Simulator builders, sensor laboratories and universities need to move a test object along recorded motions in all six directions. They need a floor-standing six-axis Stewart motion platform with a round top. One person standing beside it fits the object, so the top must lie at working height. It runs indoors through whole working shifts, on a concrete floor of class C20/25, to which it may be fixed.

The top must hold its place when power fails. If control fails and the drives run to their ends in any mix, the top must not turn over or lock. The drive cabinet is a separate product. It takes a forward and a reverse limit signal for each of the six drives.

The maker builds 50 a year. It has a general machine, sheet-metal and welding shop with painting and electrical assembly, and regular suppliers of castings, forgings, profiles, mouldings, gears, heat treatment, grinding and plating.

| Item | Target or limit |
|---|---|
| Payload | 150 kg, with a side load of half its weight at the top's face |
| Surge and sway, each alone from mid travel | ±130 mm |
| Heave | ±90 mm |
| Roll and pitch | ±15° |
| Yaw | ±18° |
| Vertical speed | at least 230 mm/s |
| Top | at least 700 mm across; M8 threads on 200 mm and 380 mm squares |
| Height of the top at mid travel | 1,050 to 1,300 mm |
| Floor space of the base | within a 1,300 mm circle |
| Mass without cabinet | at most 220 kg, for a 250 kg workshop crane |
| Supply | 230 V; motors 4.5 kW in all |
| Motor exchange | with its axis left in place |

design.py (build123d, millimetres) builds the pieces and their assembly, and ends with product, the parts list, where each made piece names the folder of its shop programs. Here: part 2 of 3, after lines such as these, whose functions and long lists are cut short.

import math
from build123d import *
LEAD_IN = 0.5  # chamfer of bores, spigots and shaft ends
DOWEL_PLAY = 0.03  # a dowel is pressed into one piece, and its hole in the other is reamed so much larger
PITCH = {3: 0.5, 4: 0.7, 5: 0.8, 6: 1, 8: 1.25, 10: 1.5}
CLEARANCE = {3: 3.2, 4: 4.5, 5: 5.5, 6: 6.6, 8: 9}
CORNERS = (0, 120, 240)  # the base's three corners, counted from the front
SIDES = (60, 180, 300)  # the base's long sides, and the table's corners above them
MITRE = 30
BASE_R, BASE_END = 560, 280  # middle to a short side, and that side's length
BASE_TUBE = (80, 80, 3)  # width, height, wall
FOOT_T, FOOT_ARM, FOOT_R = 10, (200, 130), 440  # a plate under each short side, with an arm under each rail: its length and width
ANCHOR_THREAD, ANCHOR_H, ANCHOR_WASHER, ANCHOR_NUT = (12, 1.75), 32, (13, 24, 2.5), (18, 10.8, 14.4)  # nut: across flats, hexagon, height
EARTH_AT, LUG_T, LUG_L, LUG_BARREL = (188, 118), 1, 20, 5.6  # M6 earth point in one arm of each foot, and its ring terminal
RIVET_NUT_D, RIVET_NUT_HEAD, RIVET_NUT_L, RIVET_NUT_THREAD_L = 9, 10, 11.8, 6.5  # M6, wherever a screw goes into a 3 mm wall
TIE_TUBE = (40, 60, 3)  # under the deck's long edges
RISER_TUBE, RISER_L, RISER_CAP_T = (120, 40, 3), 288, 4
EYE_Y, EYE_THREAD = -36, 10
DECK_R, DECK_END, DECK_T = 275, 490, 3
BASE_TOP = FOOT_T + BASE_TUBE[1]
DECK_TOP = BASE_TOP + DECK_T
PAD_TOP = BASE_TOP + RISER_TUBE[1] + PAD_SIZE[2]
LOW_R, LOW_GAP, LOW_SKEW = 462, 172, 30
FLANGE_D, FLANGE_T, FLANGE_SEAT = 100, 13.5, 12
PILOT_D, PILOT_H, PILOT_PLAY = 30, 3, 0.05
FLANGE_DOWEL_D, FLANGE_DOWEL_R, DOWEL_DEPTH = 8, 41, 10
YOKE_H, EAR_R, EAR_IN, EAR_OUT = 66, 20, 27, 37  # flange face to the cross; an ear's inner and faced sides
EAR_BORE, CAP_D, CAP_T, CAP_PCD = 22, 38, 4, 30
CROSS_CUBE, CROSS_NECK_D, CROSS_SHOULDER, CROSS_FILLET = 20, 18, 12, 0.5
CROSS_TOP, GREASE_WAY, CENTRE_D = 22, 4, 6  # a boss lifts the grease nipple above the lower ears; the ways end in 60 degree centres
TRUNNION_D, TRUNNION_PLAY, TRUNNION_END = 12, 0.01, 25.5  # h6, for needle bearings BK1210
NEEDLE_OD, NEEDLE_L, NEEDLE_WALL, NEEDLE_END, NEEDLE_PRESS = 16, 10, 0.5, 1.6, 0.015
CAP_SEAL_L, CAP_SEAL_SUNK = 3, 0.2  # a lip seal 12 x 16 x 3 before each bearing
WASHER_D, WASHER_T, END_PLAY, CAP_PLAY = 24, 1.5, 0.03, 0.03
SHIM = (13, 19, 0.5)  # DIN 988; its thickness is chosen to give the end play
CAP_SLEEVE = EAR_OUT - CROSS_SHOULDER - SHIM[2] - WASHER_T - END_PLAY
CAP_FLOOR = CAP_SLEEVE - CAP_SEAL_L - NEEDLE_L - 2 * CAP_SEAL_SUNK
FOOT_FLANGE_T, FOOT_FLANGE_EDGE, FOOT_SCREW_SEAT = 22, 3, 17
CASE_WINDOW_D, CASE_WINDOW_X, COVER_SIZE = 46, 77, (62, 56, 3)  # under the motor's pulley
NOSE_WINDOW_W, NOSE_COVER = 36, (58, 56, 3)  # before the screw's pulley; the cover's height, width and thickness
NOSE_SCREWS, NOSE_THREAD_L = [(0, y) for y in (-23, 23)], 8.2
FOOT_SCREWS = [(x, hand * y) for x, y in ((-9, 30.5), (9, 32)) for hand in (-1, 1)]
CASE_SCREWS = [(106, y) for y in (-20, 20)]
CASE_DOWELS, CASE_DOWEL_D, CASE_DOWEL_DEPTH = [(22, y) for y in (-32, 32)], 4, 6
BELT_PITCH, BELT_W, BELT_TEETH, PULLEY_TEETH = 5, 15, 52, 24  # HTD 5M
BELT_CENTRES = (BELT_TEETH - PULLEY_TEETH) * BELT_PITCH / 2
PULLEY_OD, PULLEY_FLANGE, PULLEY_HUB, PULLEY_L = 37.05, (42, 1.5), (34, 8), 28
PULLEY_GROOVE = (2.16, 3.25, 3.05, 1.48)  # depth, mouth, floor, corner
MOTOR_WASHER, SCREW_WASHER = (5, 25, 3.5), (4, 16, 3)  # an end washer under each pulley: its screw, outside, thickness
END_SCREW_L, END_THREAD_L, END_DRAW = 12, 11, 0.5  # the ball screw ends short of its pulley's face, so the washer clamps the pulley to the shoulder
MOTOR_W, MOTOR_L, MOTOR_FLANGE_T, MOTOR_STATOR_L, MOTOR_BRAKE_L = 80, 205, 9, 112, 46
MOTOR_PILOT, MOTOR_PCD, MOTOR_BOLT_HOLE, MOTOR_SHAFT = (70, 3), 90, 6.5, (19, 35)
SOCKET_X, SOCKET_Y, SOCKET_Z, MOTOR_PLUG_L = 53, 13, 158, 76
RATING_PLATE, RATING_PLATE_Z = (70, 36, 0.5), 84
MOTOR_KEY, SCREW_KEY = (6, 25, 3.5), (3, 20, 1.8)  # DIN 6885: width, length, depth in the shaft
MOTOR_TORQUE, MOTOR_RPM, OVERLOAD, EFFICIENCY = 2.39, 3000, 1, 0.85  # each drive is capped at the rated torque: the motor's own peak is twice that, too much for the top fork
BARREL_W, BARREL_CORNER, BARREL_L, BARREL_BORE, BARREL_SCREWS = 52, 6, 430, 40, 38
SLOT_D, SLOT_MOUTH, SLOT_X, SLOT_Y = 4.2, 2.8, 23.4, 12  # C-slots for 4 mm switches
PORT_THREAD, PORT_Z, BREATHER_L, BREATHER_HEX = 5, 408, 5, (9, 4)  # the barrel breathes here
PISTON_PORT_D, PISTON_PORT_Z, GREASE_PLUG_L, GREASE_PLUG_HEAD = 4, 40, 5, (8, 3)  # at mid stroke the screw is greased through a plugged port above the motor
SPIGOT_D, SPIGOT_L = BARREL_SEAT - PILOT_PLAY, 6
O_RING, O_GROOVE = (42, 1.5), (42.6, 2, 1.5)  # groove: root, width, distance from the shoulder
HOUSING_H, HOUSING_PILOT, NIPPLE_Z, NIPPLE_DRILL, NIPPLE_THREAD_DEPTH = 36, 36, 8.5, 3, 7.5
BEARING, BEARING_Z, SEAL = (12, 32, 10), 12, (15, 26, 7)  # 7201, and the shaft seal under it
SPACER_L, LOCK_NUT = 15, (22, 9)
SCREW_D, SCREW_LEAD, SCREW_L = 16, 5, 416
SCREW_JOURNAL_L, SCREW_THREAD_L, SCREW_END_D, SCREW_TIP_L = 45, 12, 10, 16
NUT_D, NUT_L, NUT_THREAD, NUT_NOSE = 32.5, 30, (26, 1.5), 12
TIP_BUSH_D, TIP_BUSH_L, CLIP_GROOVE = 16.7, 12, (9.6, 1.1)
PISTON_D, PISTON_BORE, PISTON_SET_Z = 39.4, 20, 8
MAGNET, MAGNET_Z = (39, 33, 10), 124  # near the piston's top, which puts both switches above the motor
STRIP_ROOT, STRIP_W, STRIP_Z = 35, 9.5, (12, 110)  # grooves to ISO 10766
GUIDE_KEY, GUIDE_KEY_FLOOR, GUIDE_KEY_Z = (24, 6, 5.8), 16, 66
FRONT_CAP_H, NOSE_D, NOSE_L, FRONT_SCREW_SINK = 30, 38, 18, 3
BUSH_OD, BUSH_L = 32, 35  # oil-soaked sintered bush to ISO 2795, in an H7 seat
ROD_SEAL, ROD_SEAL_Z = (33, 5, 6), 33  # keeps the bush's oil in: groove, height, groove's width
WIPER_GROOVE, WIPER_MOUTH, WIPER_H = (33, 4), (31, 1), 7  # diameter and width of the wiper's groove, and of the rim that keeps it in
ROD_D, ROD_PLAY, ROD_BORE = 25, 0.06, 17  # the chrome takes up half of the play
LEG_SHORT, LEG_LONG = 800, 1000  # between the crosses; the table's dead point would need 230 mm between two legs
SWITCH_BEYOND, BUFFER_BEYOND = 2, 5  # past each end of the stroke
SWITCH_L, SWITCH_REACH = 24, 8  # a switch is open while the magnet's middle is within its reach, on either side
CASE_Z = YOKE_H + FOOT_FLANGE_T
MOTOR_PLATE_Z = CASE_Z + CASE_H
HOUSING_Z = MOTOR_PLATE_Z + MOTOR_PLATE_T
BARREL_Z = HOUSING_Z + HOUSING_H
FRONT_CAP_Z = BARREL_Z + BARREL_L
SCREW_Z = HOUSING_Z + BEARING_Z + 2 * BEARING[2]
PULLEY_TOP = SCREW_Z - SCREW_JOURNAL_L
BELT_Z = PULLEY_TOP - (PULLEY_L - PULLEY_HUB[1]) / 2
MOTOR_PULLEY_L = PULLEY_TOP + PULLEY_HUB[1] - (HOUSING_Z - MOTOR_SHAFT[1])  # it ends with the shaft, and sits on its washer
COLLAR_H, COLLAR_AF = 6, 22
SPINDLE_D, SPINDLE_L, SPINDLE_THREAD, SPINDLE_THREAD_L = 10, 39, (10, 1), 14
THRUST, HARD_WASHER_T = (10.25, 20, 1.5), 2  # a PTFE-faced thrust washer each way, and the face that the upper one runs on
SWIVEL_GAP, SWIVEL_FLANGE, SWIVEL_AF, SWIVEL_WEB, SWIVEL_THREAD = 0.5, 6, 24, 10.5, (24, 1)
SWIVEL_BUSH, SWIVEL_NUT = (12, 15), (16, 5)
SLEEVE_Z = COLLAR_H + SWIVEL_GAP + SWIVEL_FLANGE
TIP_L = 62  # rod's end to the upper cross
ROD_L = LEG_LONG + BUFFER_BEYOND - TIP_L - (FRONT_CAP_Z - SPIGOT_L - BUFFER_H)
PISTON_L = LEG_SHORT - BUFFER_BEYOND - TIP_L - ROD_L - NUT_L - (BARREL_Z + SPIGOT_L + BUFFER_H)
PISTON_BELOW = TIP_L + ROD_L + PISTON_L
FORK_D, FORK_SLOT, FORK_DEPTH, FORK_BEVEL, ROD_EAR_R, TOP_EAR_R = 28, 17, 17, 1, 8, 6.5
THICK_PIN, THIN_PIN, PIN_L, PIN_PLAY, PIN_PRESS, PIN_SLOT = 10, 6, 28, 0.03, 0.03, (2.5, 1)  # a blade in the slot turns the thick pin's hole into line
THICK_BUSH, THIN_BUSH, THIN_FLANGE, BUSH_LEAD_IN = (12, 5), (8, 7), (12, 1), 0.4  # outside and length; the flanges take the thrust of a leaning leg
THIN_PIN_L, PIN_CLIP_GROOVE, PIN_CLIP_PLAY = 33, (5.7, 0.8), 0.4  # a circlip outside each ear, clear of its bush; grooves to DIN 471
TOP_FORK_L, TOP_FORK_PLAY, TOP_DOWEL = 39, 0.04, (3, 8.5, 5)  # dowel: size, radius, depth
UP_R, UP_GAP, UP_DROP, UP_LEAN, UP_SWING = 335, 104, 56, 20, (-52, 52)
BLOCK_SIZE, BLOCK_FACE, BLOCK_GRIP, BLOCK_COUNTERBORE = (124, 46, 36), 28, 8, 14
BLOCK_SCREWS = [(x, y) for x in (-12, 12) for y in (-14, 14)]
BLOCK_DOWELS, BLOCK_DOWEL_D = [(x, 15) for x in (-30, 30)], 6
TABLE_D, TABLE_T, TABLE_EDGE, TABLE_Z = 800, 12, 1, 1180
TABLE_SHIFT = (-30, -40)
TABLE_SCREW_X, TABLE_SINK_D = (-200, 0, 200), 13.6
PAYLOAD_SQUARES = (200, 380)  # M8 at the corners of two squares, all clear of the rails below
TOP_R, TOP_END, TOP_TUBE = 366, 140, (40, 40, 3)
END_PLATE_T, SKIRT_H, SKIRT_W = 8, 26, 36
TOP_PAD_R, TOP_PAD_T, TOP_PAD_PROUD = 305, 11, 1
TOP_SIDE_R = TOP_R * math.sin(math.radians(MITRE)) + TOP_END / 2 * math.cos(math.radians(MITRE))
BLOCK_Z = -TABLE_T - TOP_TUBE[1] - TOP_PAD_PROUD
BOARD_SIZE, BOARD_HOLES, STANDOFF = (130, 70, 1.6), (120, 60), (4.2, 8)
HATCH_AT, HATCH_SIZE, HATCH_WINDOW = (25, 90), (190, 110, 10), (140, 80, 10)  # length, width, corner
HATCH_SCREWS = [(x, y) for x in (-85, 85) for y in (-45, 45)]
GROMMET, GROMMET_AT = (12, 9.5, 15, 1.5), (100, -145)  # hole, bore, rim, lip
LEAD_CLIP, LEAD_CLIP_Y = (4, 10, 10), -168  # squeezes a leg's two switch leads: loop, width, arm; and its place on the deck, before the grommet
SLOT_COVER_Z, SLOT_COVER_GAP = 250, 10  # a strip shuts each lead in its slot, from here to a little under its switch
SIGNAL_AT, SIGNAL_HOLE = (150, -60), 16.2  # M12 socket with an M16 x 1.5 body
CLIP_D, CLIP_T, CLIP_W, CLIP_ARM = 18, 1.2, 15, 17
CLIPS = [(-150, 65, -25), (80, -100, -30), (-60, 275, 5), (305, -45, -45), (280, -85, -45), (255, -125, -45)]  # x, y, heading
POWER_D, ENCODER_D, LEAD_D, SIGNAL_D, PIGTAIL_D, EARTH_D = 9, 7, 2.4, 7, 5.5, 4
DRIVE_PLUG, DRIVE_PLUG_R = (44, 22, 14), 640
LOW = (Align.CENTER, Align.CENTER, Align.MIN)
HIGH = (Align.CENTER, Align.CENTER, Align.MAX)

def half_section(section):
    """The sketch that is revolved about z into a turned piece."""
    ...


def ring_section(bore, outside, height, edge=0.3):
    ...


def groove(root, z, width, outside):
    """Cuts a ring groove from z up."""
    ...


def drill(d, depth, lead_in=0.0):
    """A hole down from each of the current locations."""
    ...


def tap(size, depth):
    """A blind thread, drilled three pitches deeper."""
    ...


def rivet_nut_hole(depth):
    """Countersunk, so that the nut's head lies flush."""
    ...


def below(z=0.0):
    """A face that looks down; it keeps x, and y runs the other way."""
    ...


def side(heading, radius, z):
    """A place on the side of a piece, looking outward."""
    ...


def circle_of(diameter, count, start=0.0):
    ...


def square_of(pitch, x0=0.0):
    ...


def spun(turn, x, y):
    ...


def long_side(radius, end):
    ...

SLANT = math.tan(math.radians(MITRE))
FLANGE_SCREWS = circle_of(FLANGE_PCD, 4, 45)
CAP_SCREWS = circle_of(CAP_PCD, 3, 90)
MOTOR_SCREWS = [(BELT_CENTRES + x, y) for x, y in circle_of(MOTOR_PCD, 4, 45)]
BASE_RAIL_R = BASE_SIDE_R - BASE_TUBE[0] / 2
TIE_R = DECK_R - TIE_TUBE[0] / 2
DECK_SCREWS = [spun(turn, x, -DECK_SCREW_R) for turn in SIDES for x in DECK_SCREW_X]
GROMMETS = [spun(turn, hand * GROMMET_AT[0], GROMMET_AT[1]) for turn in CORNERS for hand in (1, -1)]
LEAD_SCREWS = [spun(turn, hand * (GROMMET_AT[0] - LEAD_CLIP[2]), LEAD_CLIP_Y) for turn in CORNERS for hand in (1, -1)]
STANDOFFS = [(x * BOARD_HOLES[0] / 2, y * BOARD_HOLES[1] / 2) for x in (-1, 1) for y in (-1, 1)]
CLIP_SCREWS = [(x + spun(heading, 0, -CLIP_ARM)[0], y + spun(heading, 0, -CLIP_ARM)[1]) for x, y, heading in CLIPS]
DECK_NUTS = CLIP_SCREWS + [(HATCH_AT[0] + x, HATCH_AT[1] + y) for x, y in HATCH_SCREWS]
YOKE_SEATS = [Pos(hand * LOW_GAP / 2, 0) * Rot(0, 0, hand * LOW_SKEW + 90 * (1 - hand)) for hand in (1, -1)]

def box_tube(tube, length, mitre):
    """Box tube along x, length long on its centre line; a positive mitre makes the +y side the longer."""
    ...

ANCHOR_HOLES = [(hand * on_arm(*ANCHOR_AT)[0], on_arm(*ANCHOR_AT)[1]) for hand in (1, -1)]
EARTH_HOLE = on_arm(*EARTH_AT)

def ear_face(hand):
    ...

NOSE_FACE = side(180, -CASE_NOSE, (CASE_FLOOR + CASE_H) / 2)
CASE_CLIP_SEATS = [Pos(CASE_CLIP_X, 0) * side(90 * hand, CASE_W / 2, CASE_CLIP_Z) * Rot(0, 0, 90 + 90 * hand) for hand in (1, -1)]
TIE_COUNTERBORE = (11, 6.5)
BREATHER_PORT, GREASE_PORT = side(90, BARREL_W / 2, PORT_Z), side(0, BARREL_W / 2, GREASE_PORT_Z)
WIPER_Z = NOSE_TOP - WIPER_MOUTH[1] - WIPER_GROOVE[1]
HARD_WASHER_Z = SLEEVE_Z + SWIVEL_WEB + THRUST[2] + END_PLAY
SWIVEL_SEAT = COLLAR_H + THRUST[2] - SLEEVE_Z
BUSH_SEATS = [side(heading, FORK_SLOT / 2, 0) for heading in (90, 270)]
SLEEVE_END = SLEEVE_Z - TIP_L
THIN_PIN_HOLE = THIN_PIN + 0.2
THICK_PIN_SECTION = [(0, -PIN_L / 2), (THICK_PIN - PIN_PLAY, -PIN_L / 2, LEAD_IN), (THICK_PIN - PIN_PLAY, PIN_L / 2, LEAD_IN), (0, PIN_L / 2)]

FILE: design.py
def make_thick_pin():
    with BuildPart() as pin:
        revolve(half_section(THICK_PIN_SECTION), Axis.Z)
        with Locations(side(90, THICK_PIN / 2, 0)):
            drill(THIN_PIN_HOLE, THICK_PIN)
        with Locations((0, 0, PIN_L / 2)):
            Box(PIN_SLOT[0], THICK_PIN, PIN_SLOT[1], align=HIGH, mode=Mode.SUBTRACT)
    return pin.part


THIN_PIN_SECTION = [(0, -THIN_PIN_L / 2), (THIN_PIN, -THIN_PIN_L / 2, 0.3), (THIN_PIN, THIN_PIN_L / 2, 0.3), (0, THIN_PIN_L / 2)]
PIN_CLIP_Z = FORK_SLOT / 2 + THIN_BUSH[1] - THIN_FLANGE[1] + PIN_CLIP_PLAY
THIN_PIN_GROOVES = [(PIN_CLIP_GROOVE[0], z, PIN_CLIP_GROOVE[1]) for z in (PIN_CLIP_Z, -PIN_CLIP_Z - PIN_CLIP_GROOVE[1])]


def make_thin_pin():
    with BuildPart() as pin:
        revolve(half_section(THIN_PIN_SECTION), Axis.Z)
        for clip in THIN_PIN_GROOVES:
            groove(*clip, THIN_PIN + 1)
    return pin.part


# Each top fork leans along its leg, so that the joint is nearly straight at mid height
FORK_SEATS = [Pos(hand * UP_GAP / 2, 0, -UP_DROP) * Rot(0, 0, 90 - 90 * hand) * Rot(0, -UP_LEAN, 0) for hand in (1, -1)]
BLOCK_THREAD_L = 16


def make_joint_block():
    with BuildPart() as block:
        Box(*BLOCK_SIZE, align=HIGH)
        for seat in FORK_SEATS:
            split(bisect_by=Plane(seat).offset(BLOCK_FACE), keep=Keep.TOP)
            with Locations(seat * below(BLOCK_FACE)):
                drill(FORK_D, TOP_FORK_L - BLOCK_FACE, LEAD_IN)
                drill(CLEARANCE[8], UP_DROP)
            with Locations(seat * below(TOP_FORK_L) * Pos(TOP_DOWEL[1], 0)):
                drill(TOP_DOWEL[0] + DOWEL_PLAY, TOP_DOWEL[2] + 1)
            with Locations(seat * below(TOP_FORK_L + BLOCK_GRIP)):
                drill(BLOCK_COUNTERBORE, UP_DROP)
        with Locations(*BLOCK_SCREWS):
            tap(8, BLOCK_THREAD_L)
        with Locations(*BLOCK_DOWELS):
            drill(BLOCK_DOWEL_D, DOWEL_DEPTH + 2, LEAD_IN)
    return block.part


# ---------------------------------------------------------------- table

TOP_RAIL_L = long_side(TOP_R, TOP_END) + TOP_TUBE[0] * SLANT
TOP_RAIL_R = TOP_SIDE_R - TOP_TUBE[0] / 2
TABLE_SCREWS = [spun(turn, x, -TOP_RAIL_R) for turn in CORNERS for x in TABLE_SCREW_X]
PAYLOAD_HOLES = [hole for pitch in PAYLOAD_SQUARES for hole in square_of(pitch)]
END_PLATE_OUTLINE = [(-TOP_END / 2, 0), (-TOP_END / 2, -TOP_TUBE[1]), (-SKIRT_W / 2, -TOP_TUBE[1] - SKIRT_H), (SKIRT_W / 2, -TOP_TUBE[1] - SKIRT_H), (TOP_END / 2, -TOP_TUBE[1]), (TOP_END / 2, 0)]
END_PLATE_CORNER = 4
TOP_PAD_NARROW = TOP_END / 2 - TOP_TUBE[0] / math.cos(math.radians(MITRE))
TOP_PAD_HALF = [(TOP_PAD_NARROW, UP_R - TOP_R), (TOP_PAD_NARROW + (TOP_R - TOP_PAD_R) * SLANT, UP_R - TOP_PAD_R)]
TOP_PAD_OUTLINE = TOP_PAD_HALF + [(-x, y) for x, y in TOP_PAD_HALF[::-1]]


def make_top_rail():
    with BuildPart() as rail:
        add(box_tube(TOP_TUBE, TOP_RAIL_L, MITRE))
        with Locations(*[(x, 0, TOP_TUBE[1] / 2) for x in TABLE_SCREW_X]):
            rivet_nut_hole(2 * TOP_TUBE[2])
    return rail.part


def make_end_plate():
    with BuildPart() as plate:
        with BuildSketch() as flat:
            Polygon(*END_PLATE_OUTLINE, align=None)
            fillet(flat.vertices(), END_PLATE_CORNER)
        extrude(amount=END_PLATE_T)
    return plate.part


def make_top_pad():
    with BuildPart() as pad:
        with BuildSketch() as flat:
            Polygon(*TOP_PAD_OUTLINE, align=None)
            fillet(flat.vertices(), END_PLATE_CORNER)
        extrude(amount=TOP_PAD_T)
        with Locations(Pos(0, 0, TOP_PAD_T)):
            with Locations(*BLOCK_SCREWS):
                drill(CLEARANCE[8], TOP_PAD_T)
            with Locations(*BLOCK_DOWELS):
                drill(BLOCK_DOWEL_D + DOWEL_PLAY, TOP_PAD_T)
    return pad.part


def make_table():
    with BuildPart() as table:
        Cylinder(TABLE_D / 2, TABLE_T, align=HIGH)
        chamfer(table.edges().group_by(Axis.Z)[-1], TABLE_EDGE)
        with Locations(*TABLE_SCREWS):
            drill(CLEARANCE[6], TABLE_T, (TABLE_SINK_D - CLEARANCE[6]) / 2)
        with Locations(*PAYLOAD_HOLES):
            drill(8, TABLE_T)
    return table.part


# ---------------------------------------------------------------- bought pieces

CAP_HEAD = {3: (5.5, 2.5), 4: (7, 3), 5: (8.5, 4), 6: (10, 5), 8: (13, 6)}  # ISO 4762: head, key
BUTTON_HEAD = {4: (7.6, 2.2, 2.5), 6: (10.5, 3.3, 4)}  # ISO 7380: head, height, key
SUNK_HEAD = {4: (8.96, 2.5), 5: (11.2, 3), 6: (13.4, 4)}  # ISO 10642: head, key


def turned(section):
    with BuildPart() as piece:
        revolve(half_section(section), Axis.Z)
    return piece.part


def socket_screw(d, length, head, key):
    """A screw with a hexagon socket; head is its outline from the shank up."""
    with BuildPart() as screw:
        revolve(half_section([(0, -length), (d, -length, min(0.12 * d, 0.6)), *head, (0, head[-1][1])]), Axis.Z)
        with BuildSketch(Plane.XY.offset(head[-1][1])):
            RegularPolygon(key / 2, 6, major_radius=False)
        extrude(amount=-0.4 * d, mode=Mode.SUBTRACT)
    return screw.part


def make_cap_screw(d, length):
    head, key = CAP_HEAD[d]
    return socket_screw(d, length, [(d, 0), (head, 0), (head, d, 0.1 * d)], key)


def make_button_screw(d, length):
    head, height, key = BUTTON_HEAD[d]
    return socket_screw(d, length, [(d, 0), (head, 0), (head, 0.15 * height), (0.9 * head, 0.42 * height), (0.7 * head, 0.78 * height), (0.45 * head, height)], key)


def make_sunk_screw(d, length):
    head, key = SUNK_HEAD[d]
    return socket_screw(d, length, [(d, (d - head) / 2), (head, 0)], key)


def make_end_washer(screw, outside, thick):
    """Countersunk, so that its screw lies flush."""
    head, bore = SUNK_HEAD[screw][0], CLEARANCE[screw]
    return turned([(bore, 0), (outside, 0), (outside, thick, LEAD_IN), (head, thick), (bore, thick - (head - bore) / 2)])


SET_SCREW_L = 5


def make_set_screw():
    return socket_screw(4, SET_SCREW_L, [(4, 0)], 2)


def make_grease_plug():
    """Its collar tightens on the barrel's face, and its tip then stands 1 mm short of the bore."""
    collar, height = GREASE_PLUG_HEAD
    return socket_screw(PORT_THREAD, GREASE_PLUG_L, [(PORT_THREAD, 0), (collar, 0), (collar, height, LEAD_IN)], 2.5)


def make_washer_screw(d, length):
    """A socket cap screw with a captive washer, 1 mm thick, which counts in its length."""
    head, key = CAP_HEAD[d]
    return socket_screw(d, length - 1, [(d, 0), (2 * d, 0), (2 * d, 1), (head, 1), (head, d + 1, 0.1 * d)], key)


def make_rivet_nut():
    """As set: its neck has folded into a collar behind the wall."""
    neck, collar = RIVET_NUT_THREAD_L - RIVET_NUT_L, 1.35 * RIVET_NUT_D
    return turned([(7.2, 0), (RIVET_NUT_HEAD, 0), (RIVET_NUT_D, (RIVET_NUT_D - RIVET_NUT_HEAD) / 2), (RIVET_NUT_D, -DECK_T), (collar, -DECK_T), (collar, -DECK_T - 1.8, 0.6),
                   (RIVET_NUT_D, -DECK_T - 1.8), (RIVET_NUT_D, -RIVET_NUT_L, 0.4), (6, -RIVET_NUT_L), (6, neck), (7.2, neck)])


def make_anchor_stud():
    # It ends at the floor: the 110 mm that are bonded into the concrete are left out
    d, pitch = ANCHOR_THREAD
    return turned([(0, 0), (d, 0), (d, ANCHOR_H, 0.7 * pitch), (0, ANCHOR_H)])


def make_anchor_nut():
    d, (across, hexagon, height) = ANCHOR_THREAD[0], ANCHOR_NUT
    with BuildPart() as nut:
        add(make_hex_nut(d, across, hexagon))
        revolve(half_section([(d, hexagon), (across - 1, hexagon), (across - 1, height, 1.2), (d, height)]), Axis.Z)
    return nut.part


def make_earth_lug():
    """An M6 ring terminal; the wire leaves along x."""
    with BuildPart() as lug:
        with BuildSketch():
            Circle(6)
            Rectangle(LUG_L - 4, LUG_BARREL - 1, align=(Align.MIN, Align.CENTER))
            Circle(3.2, mode=Mode.SUBTRACT)
        extrude(amount=LUG_T)
        with Locations(side(0, LUG_L, LUG_BARREL / 2)):
            Cylinder(LUG_BARREL / 2, 8, align=HIGH)
    return lug.part


def make_hex_nut(d, across, height):
    with BuildPart() as nut:
        with BuildSketch():
            RegularPolygon(across / 2, 6, major_radius=False)
            Circle(d / 2, mode=Mode.SUBTRACT)
        extrude(amount=height)
    return nut.part


def make_dowel(d, length):
    return turned([(0, 0), (d, 0, 0.1 * d), (d, length, 0.1 * d), (0, length)])


def make_eye_bolt():
    """DIN 580 M10."""
    with BuildPart() as bolt:
        revolve(half_section([(0, -17), (EYE_THREAD, -17, 0.9), (EYE_THREAD, 0), (25, 0), (25, 3.6), (5.6, 8), (0, 8)]), Axis.Z)
        with Locations(Location((0, 0, 22.5), (90, 0, 0))):
            Torus(17.5, 5)
    return bolt.part


def make_needle_bearing():
    # The drawn cup and the needles in it are one ring
    mouth = TRUNNION_D + 0.6
    return turned([(0, 0), (NEEDLE_OD, 0, 0.3), (NEEDLE_OD, NEEDLE_L, 0.3), (mouth, NEEDLE_L), (mouth, NEEDLE_L - NEEDLE_WALL), (TRUNNION_D, NEEDLE_L - 2 * NEEDLE_WALL),
                   (TRUNNION_D, NEEDLE_END), (0, NEEDLE_END)])


def make_cap_seal():
    """Its lip looks outward, so that old grease can leave."""
    heel = TRUNNION_D + 1
    return turned([(heel, 0), (NEEDLE_OD, 0, 0.3), (NEEDLE_OD, CAP_SEAL_L), (heel + 1, CAP_SEAL_L), (heel + 1, 1.5), (TRUNNION_D, CAP_SEAL_L - 0.4), (TRUNNION_D, CAP_SEAL_L - 1)])


def make_flat_ring(bore, outside, height):
    return turned([(bore, 0), (outside, 0), (outside, height), (bore, height)])


def make_thrust_washer():
    return turned(ring_section(TRUNNION_D + 0.25, WASHER_D, WASHER_T, 0.4))


def keyway(key, shaft, z):
    with BuildSketch(side(0, shaft / 2 - key[2], z)) as slot:
        SlotOverall(key[1], key[0])
    extrude(slot.sketch, key[0], mode=Mode.SUBTRACT)


def make_key(key):
    with BuildPart() as feather:
        with BuildSketch():
            SlotOverall(key[1], key[0])
        extrude(amount=key[0])
    return feather.part


ROTOR = (38, 14, 108)  # diameter, from, to
MOTOR_KEY_Z, SCREW_KEY_Z = -20, -SCREW_JOURNAL_L - 16
SCREW_END_Z = END_DRAW - SCREW_JOURNAL_L - PULLEY_L


def make_motor():
    with BuildPart() as motor:
        with BuildSketch():
            RectangleRounded(MOTOR_W, MOTOR_W, 6)
            with Locations(*circle_of(MOTOR_PCD, 4, 45)):
                Circle(MOTOR_BOLT_HOLE / 2, mode=Mode.SUBTRACT)
        extrude(amount=MOTOR_FLANGE_T)
        Cylinder(MOTOR_PILOT[0] / 2, MOTOR_PILOT[1], align=HIGH)
        brake, cover = MOTOR_FLANGE_T + MOTOR_STATOR_L, MOTOR_FLANGE_T + MOTOR_STATOR_L + MOTOR_BRAKE_L
        for z0, z1, inset in ((MOTOR_FLANGE_T, brake - 1, 0), (brake - 1, brake, 2), (brake, cover, 0), (cover, MOTOR_L, 2)):  # stator, seam, brake, encoder
            with BuildSketch(Plane.XY.offset(z0)) as body:
                Rectangle(MOTOR_W - inset, MOTOR_W - inset)
                chamfer(body.vertices(), 8)
                with Locations(*circle_of(MOTOR_PCD + 4, 4, 45)):  # the flutes at its corners
                    Circle(8.5, mode=Mode.SUBTRACT)
            extrude(amount=z1 - z0)
        chamfer(motor.faces().sort_by(Axis.Z)[-1].edges(), 2)
        with Locations(side(90, MOTOR_W / 2, RATING_PLATE_Z)):
            Box(*RATING_PLATE, align=LOW)
        with BuildSketch(Plane.XY.offset(SOCKET_Z)), Locations((SOCKET_X - 2, SOCKET_Y), (SOCKET_X - 2, -SOCKET_Y)):  # two elbow sockets that look down
            RectangleRounded(28, 22, 4)
        extrude(amount=30)
        with Locations(below(SOCKET_Z)), Locations((SOCKET_X, SOCKET_Y), (SOCKET_X, -SOCKET_Y)):
            drill(14, 10)
        with Locations(below(-MOTOR_PILOT[1])):
            drill(MOTOR_SHAFT[0] + 0.06, SOCKET_Z)
        groove(ROTOR[0] + 1, ROTOR[1] - 0.1, ROTOR[2] - ROTOR[1] + 0.2, MOTOR_SHAFT[0])
    return motor.part


def make_motor_shaft():
    d, length = MOTOR_SHAFT
    with BuildPart() as shaft:
        revolve(half_section([(0, -length), (d, -length, LEAD_IN), (d, ROTOR[1]), (ROTOR[0], ROTOR[1]), (ROTOR[0], ROTOR[2]), (d, ROTOR[2]), (d, SOCKET_Z - 4), (0, SOCKET_Z - 4)]), Axis.Z)
        keyway(MOTOR_KEY, d, MOTOR_KEY_Z)
        with Locations(below(-length)):
            tap(MOTOR_WASHER[0], END_THREAD_L)
    return shaft.part


def make_motor_plug():
    # Its insert and its coupling nut are one screwed body
    return turned([(0, -MOTOR_PLUG_L), (12, -MOTOR_PLUG_L), (16, 22 - MOTOR_PLUG_L), (16, -14), (19, -14, 1), (19, 0, 1), (14, 0), (14, 8, LEAD_IN), (0, 8)])


def key_top(bore, key):
    return bore / 2 - key[2] + key[0]


def make_pulley(bore, key, length):
    """Stands on its hub, with its one flange next to it; the keyway and the set screw are on x. The two pulleys face opposite ways, so the belt slides on and is still guided at both edges."""
    depth, mouth, floor, corner = PULLEY_GROOVE
    teeth = PULLEY_HUB[1] + PULLEY_FLANGE[1]
    with BuildSketch() as gap:
        Polygon((0.3, mouth / 2), (-depth, floor / 2), (-depth, -floor / 2), (0.3, -mouth / 2), align=None)
        fillet(gap.vertices().sort_by(Axis.X)[:2], corner)
    with BuildPart() as pulley:
        with BuildSketch(Plane.XY.offset(teeth)):
            Circle(PULLEY_OD / 2)
            with PolarLocations(PULLEY_OD / 2, PULLEY_TEETH):
                add(gap.sketch, mode=Mode.SUBTRACT)
        extrude(amount=length - teeth)
        with Locations((0, 0, PULLEY_HUB[1])):
            Cylinder(PULLEY_FLANGE[0] / 2, PULLEY_FLANGE[1], align=LOW)
        Cylinder(PULLEY_HUB[0] / 2, PULLEY_HUB[1], align=LOW)
        with Locations((0, 0, length)):
            drill(bore, length)
        Box(key_top(bore, key) + 0.2, key[0], length, align=(Align.MIN, Align.CENTER, Align.MIN), mode=Mode.SUBTRACT)
        with Locations(side(0, PULLEY_HUB[0] / 2, PULLEY_HUB[1] / 2)):
            drill(4, PULLEY_HUB[0] / 2 - key_top(bore, key))
    return pulley.part


BELT_BACK, BELT_LAND, BELT_TOOTH = 1.17, 0.57, [(-1.6, 0), (-1.2, 1.4), (0, 2), (1.2, 1.4), (1.6, 0)]
PITCH_R = PULLEY_TEETH * BELT_PITCH / (2 * math.pi)


def on_belt(along, out):
    """The point that lies so far along the loop, and so far outside the pitch line."""
    half, along = divmod(along % (BELT_TEETH * BELT_PITCH), BELT_TEETH * BELT_PITCH / 2)
    turn = max(along - BELT_CENTRES, 0) / PITCH_R
    x, y = min(along, BELT_CENTRES) + (PITCH_R + out) * math.sin(turn), (PITCH_R + out) * math.cos(turn)
    return (BELT_CENTRES - x, -y) if half else (x, y)


def make_belt():
    with BuildPart() as belt:
        with BuildSketch():
            SlotCenterPoint((BELT_CENTRES / 2, 0), (0, 0), 2 * (PITCH_R + BELT_BACK))
            Polygon(*[on_belt(k * BELT_PITCH + along, -BELT_LAND - deep) for k in range(BELT_TEETH) for along, deep in BELT_TOOTH], align=None, mode=Mode.SUBTRACT)
        extrude(amount=BELT_W / 2, both=True)
    return belt.part


def make_ball_screw():
    with BuildPart() as screw:
        revolve(half_section([(0, SCREW_END_Z), (SCREW_END_D, SCREW_END_Z, LEAD_IN), (SCREW_END_D, -SCREW_JOURNAL_L), (BEARING[0], -SCREW_JOURNAL_L), (BEARING[0], 0), (SCREW_D, 0),
                              (SCREW_D, SCREW_L, LEAD_IN), (SCREW_END_D, SCREW_L), (SCREW_END_D, SCREW_L + SCREW_TIP_L, LEAD_IN), (0, SCREW_L + SCREW_TIP_L)]), Axis.Z)
        groove(CLIP_GROOVE[0], SCREW_L + TIP_BUSH_L, CLIP_GROOVE[1], SCREW_D)
        keyway(SCREW_KEY, SCREW_END_D, SCREW_KEY_Z)
        with Locations(below(SCREW_END_Z)):
            tap(SCREW_WASHER[0], END_THREAD_L)
    return screw.part


def make_ball_nut():
    return turned([(SCREW_D + 0.1, -NUT_L), (NUT_D, -NUT_L, 1), (NUT_D, 0), (NUT_THREAD[0], 0), (NUT_THREAD[0], NUT_NOSE, 1), (SCREW_D + 0.1, NUT_NOSE)])


def make_inner_ring():
    return turned(ring_section(BEARING[0], 18.4, BEARING[2]))


def make_outer_ring():
    # The balls and their cage are one ring on it, which stands back from both faces
    _, outside, width = BEARING
    return turned([(18.5, 1), (26.5, 1), (26.5, 0), (outside, 0, 0.6), (outside, width, 0.6), (26.5, width), (26.5, width - 1), (18.5, width - 1)])


def make_shaft_seal():
    shaft, outside, width = SEAL
    return turned([(shaft + 3, 0), (outside, 0, 0.4), (outside, width, 0.4), (outside - 3, width), (outside - 3, 2), (shaft + 4, 2), (shaft + 4, width - 0.4),
                   (shaft + 3, width - 0.4), (shaft, 5), (shaft + 2.8, 2)])


def make_lock_nut():
    with BuildPart() as nut:
        revolve(half_section(ring_section(BEARING[0], *LOCK_NUT)), Axis.Z)
        with PolarLocations(LOCK_NUT[0] / 2, 4):
            Box(4, 3, LOCK_NUT[1], align=LOW, mode=Mode.SUBTRACT)
    return nut.part


CIRCLIP = {6: (0.7, 1.3, 2.4, 1.5), 10: (1, 1.8, 2.2, 2.4)}  # DIN 471: thickness, back, lugs, gap


def make_circlip(shaft, root):
    thick, back, lug, gap = CIRCLIP[shaft]
    with BuildPart() as clip:
        with BuildSketch():
            with Locations((0, 0.2 * back)):
                Circle(root / 2 + 0.8 * back)
            RectangleRounded(gap + 2 * lug, root / 2 + lug, 0.8, align=(Align.CENTER, Align.MAX))
            Circle(root / 2, mode=Mode.SUBTRACT)
            Rectangle(gap, shaft, align=(Align.CENTER, Align.MAX), mode=Mode.SUBTRACT)
        extrude(amount=thick)
    return clip.part


def make_o_ring():
    with BuildPart() as ring:
        Torus((O_RING[0] + O_RING[1]) / 2, O_RING[1] / 2)
    return ring.part


def make_guide_strip():
    with BuildPart() as strip:
        revolve(half_section(ring_section(STRIP_ROOT, BARREL_BORE - 0.1, STRIP_W)), Axis.Z)
        Box(BARREL_BORE, 2, STRIP_W, align=(Align.MIN, Align.CENTER, Align.MIN), mode=Mode.SUBTRACT)
    return strip.part


def make_magnet():
    outside, bore, width = MAGNET
    with BuildPart() as magnet:
        revolve(half_section(ring_section(bore, outside, width)), Axis.Z)
        Box(outside, 1, width, align=(Align.MAX, Align.CENTER, Align.MIN), mode=Mode.SUBTRACT)  # the joint lies away from the switches
    return magnet.part


def make_rod_seal():
    """Its lips are drawn free: rod and groove squeeze them."""
    outside, height, _ = ROD_SEAL
    middle = (ROD_D + outside) / 2
    return turned([(ROD_D + 0.4, 0), (outside - 0.4, 0), (outside + 0.6, 0.8 * height), (outside - 1, height), (middle + 1.6, height), (middle, 0.55 * height), (middle - 1.6, height),
                   (ROD_D + 1, height), (ROD_D - 0.6, 0.8 * height)])


def make_rod_wiper():
    """Its lip looks outward and stands above the cap, so that dirt slides off. The lip is drawn free: the rod spreads it."""
    (outside, width), (mouth, rim) = WIPER_GROOVE, WIPER_MOUTH
    return turned([(ROD_D + 1, 0), (outside, 0, 0.3), (outside, width), (mouth, width), (mouth, width + rim), (ROD_D + 0.8, WIPER_H), (ROD_D - 0.6, WIPER_H), (ROD_D + 1, width)])


def make_rod_bush():
    return turned(ring_section(ROD_D, BUSH_OD, BUSH_L, LEAD_IN))


NIPPLE_THREAD_L, NIPPLE_HEX, NIPPLE_TOP = 5.5, (7, 3), 10.5
NIPPLE_HEAD = [(6, NIPPLE_HEX[1]), (4.9, 4.4), (4.9, 5.8), (6.5, 6.8), (6.5, 7.9), (3.2, NIPPLE_TOP), (0, NIPPLE_TOP)]


def nipple_ball():
    """The ball that closes a nipple's head."""
    with Locations((0, 0, NIPPLE_TOP)):
        Cylinder(1, 1, mode=Mode.SUBTRACT)
    with Locations((0, 0, NIPPLE_TOP - 0.9)):
        Sphere(0.9)

def make_grease_nipple():
    """DIN 71412 A M6."""
    with BuildPart() as nipple:
        revolve(half_section([(0, -NIPPLE_THREAD_L), (6, -NIPPLE_THREAD_L, 0.6), *NIPPLE_HEAD]), Axis.Z)
        with BuildSketch():
            RegularPolygon(NIPPLE_HEX[0] / 2, 6, major_radius=False, rotation=30)
        extrude(amount=NIPPLE_HEX[1])
        nipple_ball()
        with Locations(below(-NIPPLE_THREAD_L)):
            drill(2.5, NIPPLE_THREAD_L + NIPPLE_HEX[1])
    return nipple.part


ELBOW_HEX, ELBOW_Z = (9, 12.5), 8


def make_elbow_nipple():
    """DIN 71412 C M6; its head looks along x."""
    with BuildPart() as nipple:
        revolve(half_section([(0, -NIPPLE_THREAD_L), (6, -NIPPLE_THREAD_L, 0.6), (6, 0), (0, 0)]), Axis.Z)
        with BuildSketch():
            RegularPolygon(ELBOW_HEX[0] / 2, 6, major_radius=False, rotation=30)
        extrude(amount=ELBOW_HEX[1])
        with Locations(side(0, ELBOW_HEX[0] / 2 - NIPPLE_HEX[1], ELBOW_Z)):
            add(turned([(0, 0), (6, 0), *NIPPLE_HEAD]))
            nipple_ball()
        with Locations(below(-NIPPLE_THREAD_L)):
            drill(2.5, NIPPLE_THREAD_L + ELBOW_Z)
    return nipple.part


def make_breather():
    """The passage ends under a disc of sintered bronze, which lets air through and keeps dust out."""
    with BuildPart() as breather:
        with BuildSketch():
            RegularPolygon(BREATHER_HEX[0] / 2, 6, major_radius=False)
        extrude(amount=BREATHER_HEX[1])
        Cylinder(PORT_THREAD / 2, BREATHER_L, align=HIGH)
        with Locations(below(-BREATHER_L)):
            drill(2.5, BREATHER_L + BREATHER_HEX[1] - 1.5)
    return breather.part


def make_limit_switch():
    """It drops in through the slot's mouth, and a quarter turn of the clamp screw at its upper end sets a cam across the slot."""
    width = SLOT_MOUTH - 0.1
    with BuildPart() as switch:
        with BuildSketch():
            Circle(SLOT_D / 2 - 0.03)
            Rectangle(BARREL_W / 2 - SLOT_X, width, align=(Align.MIN, Align.CENTER))
            Rectangle(2 * SLOT_D, width, mode=Mode.INTERSECT)
        extrude(amount=SWITCH_L / 2, both=True)
        with Locations((0, 0, SWITCH_L / 2 - width)):
            Cylinder(SLOT_D / 2 - 0.03, width)
    return switch.part


def make_slot_cover(switch_z):
    """It closes the slot's mouth over a lead, and its two legs catch behind the lips."""
    with BuildPart() as cover:
        with BuildSketch():
            Circle(SLOT_D / 2 - 0.03)
            Rectangle(BARREL_W / 2 - SLOT_X, SLOT_MOUTH, align=(Align.MIN, Align.CENTER))
            Circle(LEAD_D / 2, mode=Mode.SUBTRACT)
            Rectangle(SLOT_D, SLOT_D, align=(Align.MAX, Align.CENTER), mode=Mode.SUBTRACT)
        extrude(amount=switch_z - SWITCH_L / 2 - SLOT_COVER_GAP - SLOT_COVER_Z)
    return cover.part


def make_swivel_bush():
    return turned(ring_section(SPINDLE_D, *SWIVEL_BUSH, 0.2))


def make_thick_bush():
    return turned(ring_section(THICK_PIN, *THICK_BUSH, 0.2))


def make_thin_bush():
    """Its flange's back lies on z = 0."""
    (outside, length), (flange, thick), bore = THIN_BUSH, THIN_FLANGE, THIN_PIN + PIN_PLAY
    return turned([(bore, -thick, LEAD_IN), (flange, -thick), (flange, 0), (outside, 0), (outside, length - thick, 0.3), (bore, length - thick, 0.2)])


def make_grommet():
    """A split nylon bushing: it goes round leads that already have their plugs, and its barb snaps under the deck."""
    hole, bore, rim, lip = GROMMET
    with BuildPart() as grommet:
        revolve(half_section([(bore, lip), (rim, lip), (rim, 0), (hole, 0), (hole, -DECK_T), (hole + 0.8, -DECK_T), (hole - 0.8, -DECK_T - 2 * lip), (bore, -DECK_T - 2 * lip)]), Axis.Z)
        Box(rim, LEAD_D + 0.4, rim, align=(Align.MIN, Align.CENTER, Align.CENTER), mode=Mode.SUBTRACT)
    return grommet.part


def make_standoff():
    return turned([(3, 0), (STANDOFF[0], 0), (STANDOFF[0], STANDOFF[1]), (3, STANDOFF[1])])


def make_cable_clip(loop, width, arm, screw):
    """A P-clip; the cables run along x."""
    with BuildPart() as clip:
        with BuildSketch(Plane.YZ):
            with Locations((0, loop / 2 + CLIP_T)):
                Circle(loop / 2 + CLIP_T)
            Rectangle(arm + width / 2, 2 * CLIP_T, align=(Align.MAX, Align.MIN))
            with Locations((0, loop / 2 + CLIP_T)):
                Circle(loop / 2, mode=Mode.SUBTRACT)
        extrude(amount=width / 2, both=True)
        with Locations((0, -arm, 2 * CLIP_T)):
            drill(CLEARANCE[screw], 2 * CLIP_T)
    return clip.part


SIGNAL_FACE, SIGNAL_TAIL, SIGNAL_PLUG_L = 4, 15, 46


def make_signal_socket():
    return turned([(0, -SIGNAL_TAIL), (16, -SIGNAL_TAIL, LEAD_IN), (16, 0), (20, 0), (20, SIGNAL_FACE, 0.4), (12, SIGNAL_FACE), (12, -5), (0, -5)])


def make_signal_plug():
    return turned([(0, -8), (12, -8, LEAD_IN), (12, 0), (20, 0, 1), (20, 6, 1), (17, 6), (17, 32), (10, SIGNAL_PLUG_L), (0, SIGNAL_PLUG_L)])


def make_drive_plug():
    """Lies on the floor; its cable enters at the origin, along x."""
    length, width, height = DRIVE_PLUG
    with BuildPart() as plug:
        with BuildSketch():
            Polygon((0, -height / 2), (width / 2, -width / 2), (length, -width / 2), (length, width / 2), (width / 2, width / 2), (0, height / 2), align=None)
        extrude(amount=height / 2, both=True)
        chamfer(plug.edges().group_by(Axis.Z)[-1], 1.5)
    return plug.part


# ---------------------------------------------------------------- where everything stands

LEGS = range(1, 7)
TABLE = Pos(*TABLE_SHIFT, TABLE_Z)
BLOCKS = [TABLE * Rot(0, 0, turn) * Pos(0, -UP_R, BLOCK_Z) for turn in SIDES]
PADS = [Rot(0, 0, turn) * Pos(0, -LOW_R, PAD_TOP) for turn in CORNERS]


def frames_of(leg):
    """The frame of each link of a leg, solved from where its two crosses are. Odd legs lean anticlockwise, even legs clockwise."""
    corner, even = divmod(leg - 1, 2)
    seat, top = PADS[corner] * YOKE_SEATS[even], BLOCKS[corner - even] * FORK_SEATS[1 - even]
    low, high = (seat * Pos(0, 0, YOKE_H)).position, top.position
    way = (high - low).normalized()
    first, last = Plane(seat).y_dir, Plane(top).y_dir
    second, third = first.cross(way).normalized(), last.cross(way).normalized()
    barrel = Location(Plane(low, second, way))
    tip = barrel * Pos(0, 0, (high - low).length - TIP_L)
    return {"seat": seat, "cross": Location(Plane(low, second, second.cross(first))), "barrel": barrel, "tip": tip, "piston": tip * Pos(0, 0, -ROD_L - PISTON_L),
            "fork": Location(Plane(high, third, way)), "knuckle": Location(Plane(high, third, third.cross(last))), "top": top,
            "case clip": barrel * Pos(0, 0, CASE_Z) * CASE_CLIP_SEATS[even], "deck clip": Pos(*LEAD_SCREWS[leg - 1], DECK_TOP) * Rot(0, 0, CORNERS[corner] - 90 + 180 * even)}


FRAMES = {leg: frames_of(leg) for leg in LEGS}
LENGTHS = {leg: (FRAMES[leg]["top"].position - FRAMES[leg]["barrel"].position).length for leg in LEGS}


def up(z):
    return Pos(0, 0, z)


def on(body, frame, *places):
    return [(body, frame, place) for place in places]


def pattern(origin, points):
    return [origin * Pos(*point) for point in points]


def on_both_clips(place):
    return on("barrel", "case clip", place) + on("base", "deck clip", place)


def on_both_yokes(places):
    return on("base", "seat", *places) + on("barrel", "barrel", *[LEG_YOKE * place for place in places])


LEG_YOKE = Rot(0, 0, 90) * below(YOKE_H)
EARS = [ear_face(hand) for hand in (1, -1)]
CROSS_ARMS = [side(heading, CROSS_SHOULDER, 0) for heading in (0, 90, 180, 270)]
MOTOR = Pos(BELT_CENTRES, 0, HOUSING_Z)
SCREW_PULLEY = up(PULLEY_TOP - PULLEY_L)
MOTOR_PULLEY = Pos(BELT_CENTRES, 0) * below(PULLEY_TOP + PULLEY_HUB[1])
MOTOR_END, SCREW_END = MOTOR_PULLEY * up(MOTOR_PULLEY_L), SCREW_PULLEY * below()
BEARINGS = [up(HOUSING_Z + BEARING_Z + k * BEARING[2]) for k in (0, 1)]
MAGNET_BELOW = PISTON_BELOW - MAGNET_Z - MAGNET[2] / 2
# Each switch opens at the near end of its reach, and so stays open until the buffer is squeezed flat
SWITCHES = [(SLOT_X, way * -SLOT_Y, end + way * (SWITCH_BEYOND + SWITCH_REACH) - MAGNET_BELOW) for way, end in ((-1, LEG_SHORT), (1, LEG_LONG))]
O_RING_OFF = O_GROOVE[2] + O_GROOVE[1] / 2

# The copies in one leg: the body that carries each, the frame that it is placed in, and its place there
IN_LEG = {
    "Flange yoke": on_both_yokes([up(0)]),
    "Flange dowel": on_both_yokes([Pos(FLANGE_DOWEL_R, 0, -DOWEL_DEPTH)]),
    "Flange screw": on_both_yokes(pattern(up(FLANGE_SEAT), FLANGE_SCREWS)),
    "Bearing cap": on_both_yokes(EARS),
    "Cap screw": on_both_yokes([place for ear in EARS for place in pattern(ear * up(CAP_T), CAP_SCREWS)]),
    "Needle bearing": on_both_yokes([ear * below(-CAP_FLOOR) for ear in EARS]),
    "Cap seal": on_both_yokes([ear * below(CAP_SEAL_SUNK + CAP_SEAL_L - CAP_SLEEVE) for ear in EARS]),
    "Cross": on("cross", "cross", up(0)),
    "Cross nipple": on("cross", "cross", up(CROSS_TOP) * Rot(0, 0, 90)),
    "Shim": on("cross", "cross", *CROSS_ARMS),
    "Thrust washer": on("cross", "cross", *[arm * up(SHIM[2]) for arm in CROSS_ARMS]),
    "Foot flange": on("barrel", "barrel", up(YOKE_H)),
    "Foot screw": on("barrel", "barrel", *pattern(below(YOKE_H + FOOT_SCREW_SEAT), FOOT_SCREWS)),
    "Belt case": on("barrel", "barrel", up(CASE_Z)),
    "Belt cover": on("barrel", "barrel", below(CASE_Z)),
    "Nose cover": on("barrel", "barrel", up(CASE_Z) * NOSE_FACE),
    "Nose screw": on("barrel", "barrel", *pattern(up(CASE_Z) * NOSE_FACE * up(NOSE_COVER[2]), NOSE_SCREWS)),
    "Case screw": on("barrel", "barrel", *pattern(below(CASE_Z - COVER_SIZE[2]), CASE_SCREWS)),
    "Case dowel": on("barrel", "barrel", *pattern(up(MOTOR_PLATE_Z - CASE_DOWEL_DEPTH), CASE_DOWELS)),
    "Motor plate": on("barrel", "barrel", up(MOTOR_PLATE_Z)),
    "Tie screw": on("barrel", "barrel", *pattern(below(MOTOR_PLATE_Z + TIE_COUNTERBORE[1]), square_of(BARREL_SCREWS))),
    "Servo motor": on("barrel", "barrel", MOTOR),
    "Motor shaft": on("rotor", "barrel", MOTOR),
    "Motor screw": on("barrel", "barrel", *pattern(up(HOUSING_Z + MOTOR_FLANGE_T), MOTOR_SCREWS)),
    "Power plug": on("barrel", "barrel", MOTOR * Pos(SOCKET_X, SOCKET_Y, SOCKET_Z)),
    "Encoder plug": on("barrel", "barrel", MOTOR * Pos(SOCKET_X, -SOCKET_Y, SOCKET_Z)),
    "Motor key": on("rotor", "barrel", MOTOR * side(0, MOTOR_SHAFT[0] / 2 - MOTOR_KEY[2], MOTOR_KEY_Z)),
    "Motor pulley": on("rotor", "barrel", MOTOR_PULLEY),
    "Motor end washer": on("rotor", "barrel", MOTOR_END),
    "Motor end screw": on("rotor", "barrel", MOTOR_END * up(MOTOR_WASHER[2])),
    "Screw key": on("screw", "barrel", side(0, SCREW_END_D / 2 - SCREW_KEY[2], SCREW_Z + SCREW_KEY_Z)),
    "Screw pulley": on("screw", "barrel", SCREW_PULLEY),
    "Pulley washer": on("screw", "barrel", SCREW_END),
    "Pulley screw": on("screw", "barrel", SCREW_END * up(SCREW_WASHER[2])),
    "Set screw": on("rotor", "barrel", MOTOR_PULLEY * side(0, key_top(MOTOR_SHAFT[0], MOTOR_KEY) + SET_SCREW_L, PULLEY_HUB[1] / 2))
    + on("screw", "barrel", SCREW_PULLEY * side(0, key_top(SCREW_END_D, SCREW_KEY) + SET_SCREW_L, PULLEY_HUB[1] / 2))
    + on("rod", "piston", side(270, NUT_THREAD[0] / 2 + SET_SCREW_L, PISTON_SET_Z)),
    "Belt": on("barrel", "barrel", up(BELT_Z)),
    "Bearing housing": on("barrel", "barrel", up(HOUSING_Z)),
    "Grease nipple": on("barrel", "barrel", side(90, BARREL_W / 2, HOUSING_Z + NIPPLE_Z)),
    "Shaft seal": on("barrel", "barrel", up(HOUSING_Z - PILOT_H + LEAD_IN)),
    "Bearing outer ring": on("barrel", "barrel", *BEARINGS),
    "Bearing inner ring": on("screw", "barrel", *BEARINGS),
    "Bearing retainer": on("barrel", "barrel", up(SCREW_Z)),
    "Spacer": on("screw", "barrel", up(HOUSING_Z + BEARING_Z - SPACER_L)),
    "Lock nut": on("screw", "barrel", below(HOUSING_Z + BEARING_Z - SPACER_L)),
    "Ball screw": on("screw", "barrel", up(SCREW_Z)),
    "Tip bush": on("screw", "barrel", up(SCREW_Z + SCREW_L)),
    "Circlip": on("screw", "barrel", up(SCREW_Z + SCREW_L + TIP_BUSH_L)),
    "Barrel": on("barrel", "barrel", up(BARREL_Z)),
    "Breather": on("barrel", "barrel", up(BARREL_Z) * BREATHER_PORT),
    "Grease plug": on("barrel", "barrel", up(BARREL_Z) * GREASE_PORT),
    "Limit switch": on("barrel", "barrel", *pattern(up(0), SWITCHES)),
    "Short slot cover": on("barrel", "barrel", Pos(*SWITCHES[0][:2], SLOT_COVER_Z)),
    "Long slot cover": on("barrel", "barrel", Pos(*SWITCHES[1][:2], SLOT_COVER_Z)),
    "Lead clip": on_both_clips(Pos(0, LEAD_CLIP[2])),
    "Clip screw": on_both_clips(up(2 * CLIP_T)),
    "O-ring": on("barrel", "barrel", up(BARREL_Z + O_RING_OFF), up(FRONT_CAP_Z - O_RING_OFF)),
    "Buffer": on("barrel", "barrel", up(BARREL_Z + SPIGOT_L)),
    "Front buffer": on("barrel", "barrel", below(FRONT_CAP_Z - SPIGOT_L)),
    "Front cap": on("barrel", "barrel", up(FRONT_CAP_Z)),
    "Front screw": on("barrel", "barrel", *pattern(up(FRONT_CAP_Z + FRONT_CAP_H - FRONT_SCREW_SINK), square_of(BARREL_SCREWS))),
    "Rod bush": on("barrel", "barrel", up(FRONT_CAP_Z - SPIGOT_L)),
    "Rod seal": on("barrel", "barrel", below(FRONT_CAP_Z + ROD_SEAL_Z + ROD_SEAL[2])),
    "Rod wiper": on("barrel", "barrel", up(FRONT_CAP_Z + WIPER_Z)),
    "Ball nut": on("rod", "piston", up(0)),
    "Piston": on("rod", "piston", up(0)),
    "Ring magnet": on("rod", "piston", up(MAGNET_Z + 0.1)),
    "Guide strip": on("rod", "piston", *[up(z + 0.1) for z in STRIP_Z]),
    "Guide key": on("rod", "piston", side(180, GUIDE_KEY_FLOOR, GUIDE_KEY_Z)),
    "Rod": on("rod", "piston", up(PISTON_L)),
    "Swivel spindle": on("rod", "tip", up(0)),
    "Hard washer": on("rod", "tip", up(HARD_WASHER_Z)),
    "Swivel nut": on("rod", "tip", *[up(HARD_WASHER_Z + HARD_WASHER_T + k * SWIVEL_NUT[1]) for k in (0, 1)]),
    "Swivel washer": on("fork", "tip", up(COLLAR_H), up(SLEEVE_Z + SWIVEL_WEB)),
    "Swivel retainer": on("fork", "fork", up(SLEEVE_END)),
    "Swivel bush": on("fork", "fork", up(SLEEVE_END + (SWIVEL_SEAT + SWIVEL_WEB - SWIVEL_BUSH[1]) / 2)),
    "Rod fork": on("fork", "fork", Rot(0, 0, 90)),
    "Thick bush": on("fork", "fork", *[Rot(0, 0, 90) * seat * up(0.1) for seat in BUSH_SEATS]),
    "Centre block": on("knuckle", "knuckle", up(0)),
    "Thick pin": on("knuckle", "knuckle", Rot(0, 90, 0)),
    "Thin pin": on("knuckle", "knuckle", side(90, 0, 0)),
    "Pin circlip": on("knuckle", "knuckle", *[side(heading, PIN_CLIP_Z, 0) * Rot(0, 0, -90) for heading in (90, 270)]),
    "Top fork": on("table", "top", up(0)),
    "Thin bush": on("table", "top", *BUSH_SEATS),
    "Fork dowel": on("table", "top", Pos(TOP_DOWEL[1], 0, TOP_FORK_L - TOP_DOWEL[2])),
    "Fork screw": on("table", "top", up(TOP_FORK_L + BLOCK_GRIP)),
}


def ring_of(turns, radius, z, origin=Location()):
    return [origin * Rot(0, 0, turn) * Pos(0, -radius, z) for turn in turns]


RISERS = ring_of(CORNERS, LOW_R, BASE_TOP + RISER_TUBE[1] / 2)
DECK = up(DECK_TOP)
HATCH = DECK * Pos(*HATCH_AT)
BOARD = HATCH * below(DECK_T - STANDOFF[1])
CLIP_PLACES = [DECK * Pos(x, y) * Rot(0, 0, heading) for x, y, heading in CLIPS]
RIGHT = Rot(0, 0, -MITRE)  # x runs out over the base's right-hand rail, y along it
DRIVE_PLUG_Y = {1: -150, 2: -340, 3: 210, 4: -40, 5: 90, 6: 150}
SIGNAL_PLUG_Y, EARTH_LUG_Y, PLUG_PAIR = -95, -116, 12
FEET = ring_of(CORNERS, FOOT_R, 0)
ANCHORS = [place for foot in FEET for place in pattern(foot, ANCHOR_HOLES)]
EARTH_LUGS = [FEET[0] * Pos(*EARTH_HOLE, FOOT_T) * RIGHT * Rot(0, 0, 90), RIGHT * Pos(DRIVE_PLUG_R + LUG_L, EARTH_LUG_Y) * Rot(0, 0, 180)]
DRIVE_PLUGS = [RIGHT * Pos(DRIVE_PLUG_R, y, DRIVE_PLUG[2] / 2) for y in [DRIVE_PLUG_Y[leg] + hand * PLUG_PAIR for leg in LEGS for hand in (1, -1)] + [SIGNAL_PLUG_Y]]

ON_BASE = {
    "Base rail": ring_of(SIDES, BASE_RAIL_R, BASE_TOP - BASE_TUBE[1] / 2),
    "Base end": ring_of(CORNERS, BASE_R - BASE_TUBE[0] / 2, BASE_TOP - BASE_TUBE[1] / 2),
    "Base tie": ring_of(CORNERS, TIE_R, BASE_TOP - TIE_TUBE[1] / 2),
    "Foot": FEET,
    "Anchor stud": ANCHORS,
    "Anchor washer": [anchor * up(FOOT_T) for anchor in ANCHORS],
    "Anchor nut": [anchor * up(FOOT_T + ANCHOR_WASHER[2]) for anchor in ANCHORS],
    "Earth lug": EARTH_LUGS,
    "Earth screw": [EARTH_LUGS[0] * up(LUG_T)],
    "Riser": RISERS,
    "Riser cap": [riser * side(heading, RISER_L / 2, 0) * Rot(0, 0, 90) for riser in RISERS for heading in (0, 180)],
    "Joint pad": PADS,
    "Eye bolt": [pad * Pos(0, EYE_Y) for pad in PADS],
    "Deck": [up(BASE_TOP)],
    "Hatch": [HATCH],
    "Deck nut": pattern(up(BASE_TOP), DECK_SCREWS) + pattern(DECK, DECK_NUTS),
    "Deck screw": pattern(DECK, DECK_SCREWS) + pattern(DECK * up(2 * CLIP_T), CLIP_SCREWS) + pattern(HATCH * up(DECK_T), HATCH_SCREWS),
    "Grommet": pattern(DECK, GROMMETS),
    "Standoff": pattern(HATCH * below(DECK_T), STANDOFFS),
    "Junction board": [BOARD],
    "Board screw": pattern(BOARD * up(BOARD_SIZE[2]), STANDOFFS),
    "Signal socket": [DECK * Pos(*SIGNAL_AT)],
    "Socket nut": [Pos(*SIGNAL_AT) * below(BASE_TOP)],
    "Signal plug": [DECK * Pos(*SIGNAL_AT, SIGNAL_FACE)],
    "Cable clip": CLIP_PLACES,
    "Drive plug": DRIVE_PLUGS,
}
ON_TABLE = {
    "Joint block": BLOCKS,
    "Block dowel": [place for block in BLOCKS for place in pattern(block * up(-DOWEL_DEPTH), BLOCK_DOWELS)],
    "Block screw": [place for block in BLOCKS for place in pattern(block * up(TOP_PAD_T), BLOCK_SCREWS)],
    "Top pad": BLOCKS,
    "Top rail": ring_of(CORNERS, TOP_RAIL_R, -TABLE_T - TOP_TUBE[1] / 2, TABLE),
    "End plate": [place * Rot(90, 0, 0) for place in ring_of(SIDES, TOP_R, -TABLE_T, TABLE)],
    "Table nut": pattern(TABLE * up(-TABLE_T), TABLE_SCREWS),
    "Table": [TABLE],
    "Table screw": pattern(TABLE * up((SUNK_HEAD[6][0] - TABLE_SINK_D) / 2), TABLE_SCREWS),
}


def copies(name, piece):
    if name in IN_LEG:
        return [FRAMES[leg][frame] * place * piece for leg in LEGS for _, frame, place in IN_LEG[name]]
    return [place * piece for place in (ON_BASE | ON_TABLE)[name]]


# ---------------------------------------------------------------- what the product is made of, and how it works

PAYLOAD_KG, SIDEWAYS_G, YEARLY = 150, 0.5, 50
THRUST_N = round(2 * math.pi * MOTOR_TORQUE * EFFICIENCY / SCREW_LEAD * 1000, -1)
LEG_SPEED = MOTOR_RPM / 60 * SCREW_LEAD
X, Y, Z = (1, 0, 0), (0, 1, 0), (0, 0, 1)
BACK_X, BACK_Y, DOWN = (-1, 0, 0), (0, -1, 0), (0, 0, -1)


def of(leg, name, *which):
    """The names of a leg's copies of a piece: all, or those that are counted out."""
    count = len(IN_LEG[name])
    return [f"{name}-{(leg - 1) * count + k + 1}" for k in which or range(count)]


def one(leg, name, k=0):
    return of(leg, name, k)[0]


def every(name, *which):
    return [f"{name}-{k + 1}" for k in which or range(len((ON_BASE | ON_TABLE)[name]))]


def link(kind, leg):
    return kind if kind in ("base", "table") else f"{kind} {leg}"


def at(place, *point):
    return [round(c, 4) for c in (place * Pos(*point)).position]


def along(place, way):
    return [round(c, 6) for c in (place * Pos(*way)).position - place.position]


def thread(male, size, z0, z1, x=0, y=0):
    return {"male": male, "d": size[0], "pitch": size[1], "from": [x, y, z0], "to": [x, y, z1]}


def end_thread(size, z):
    return thread(False, (size, PITCH[size]), z, z + END_THREAD_L)


def made(name, material, finish, **more):
    return {name: {"folder": name.lower().replace(" ", "_"), "material": material, "finish": finish, **more}}


def bought(name, what, finish=None, material=None, grams=None, **more):
    facts = {"finish": finish, "material": material, "grams": grams}
    return {name: {"bought": what, **{key: value for key, value in facts.items() if value}, **more}}


STEEL, C45, CASE_STEEL, ALU = "mild steel S235", "steel C45", "case-hardening steel 16MnCr5", "aluminium 6061-T6"
BLACK, YELLOW, BLACKENED, ANODISED = "#17171b paint", "#d9c21a paint", "blackened steel", "black anodised"
SERVO = "AC servo motor 230 V 750 W 4.2 A, 2.39 N m at 3000 rpm, 80 mm flange, with 24 V holding brake, thermal protector and absolute encoder"
BALL_SCREW = "ball screw 16 x 5 with machined ends and a threaded-nose nut, C7"
NEEDLE_BEARING, ANGULAR_BEARING = "closed needle bearing BK1210, 12 x 16 x 10, 4.8 kN", "angular contact ball bearing 7201, 12 x 32 x 10, matched for mounting in pairs"
PULLEY_SET_SCREW = {"male": False, "d": 4, "pitch": PITCH[4], "from": [PULLEY_HUB[0] / 2, 0, PULLEY_HUB[1] / 2]}
PLUG_THREAD, SIGNAL_THREAD, SIGNAL_BODY = (14, 1), (12, 1), (16, 1.5)
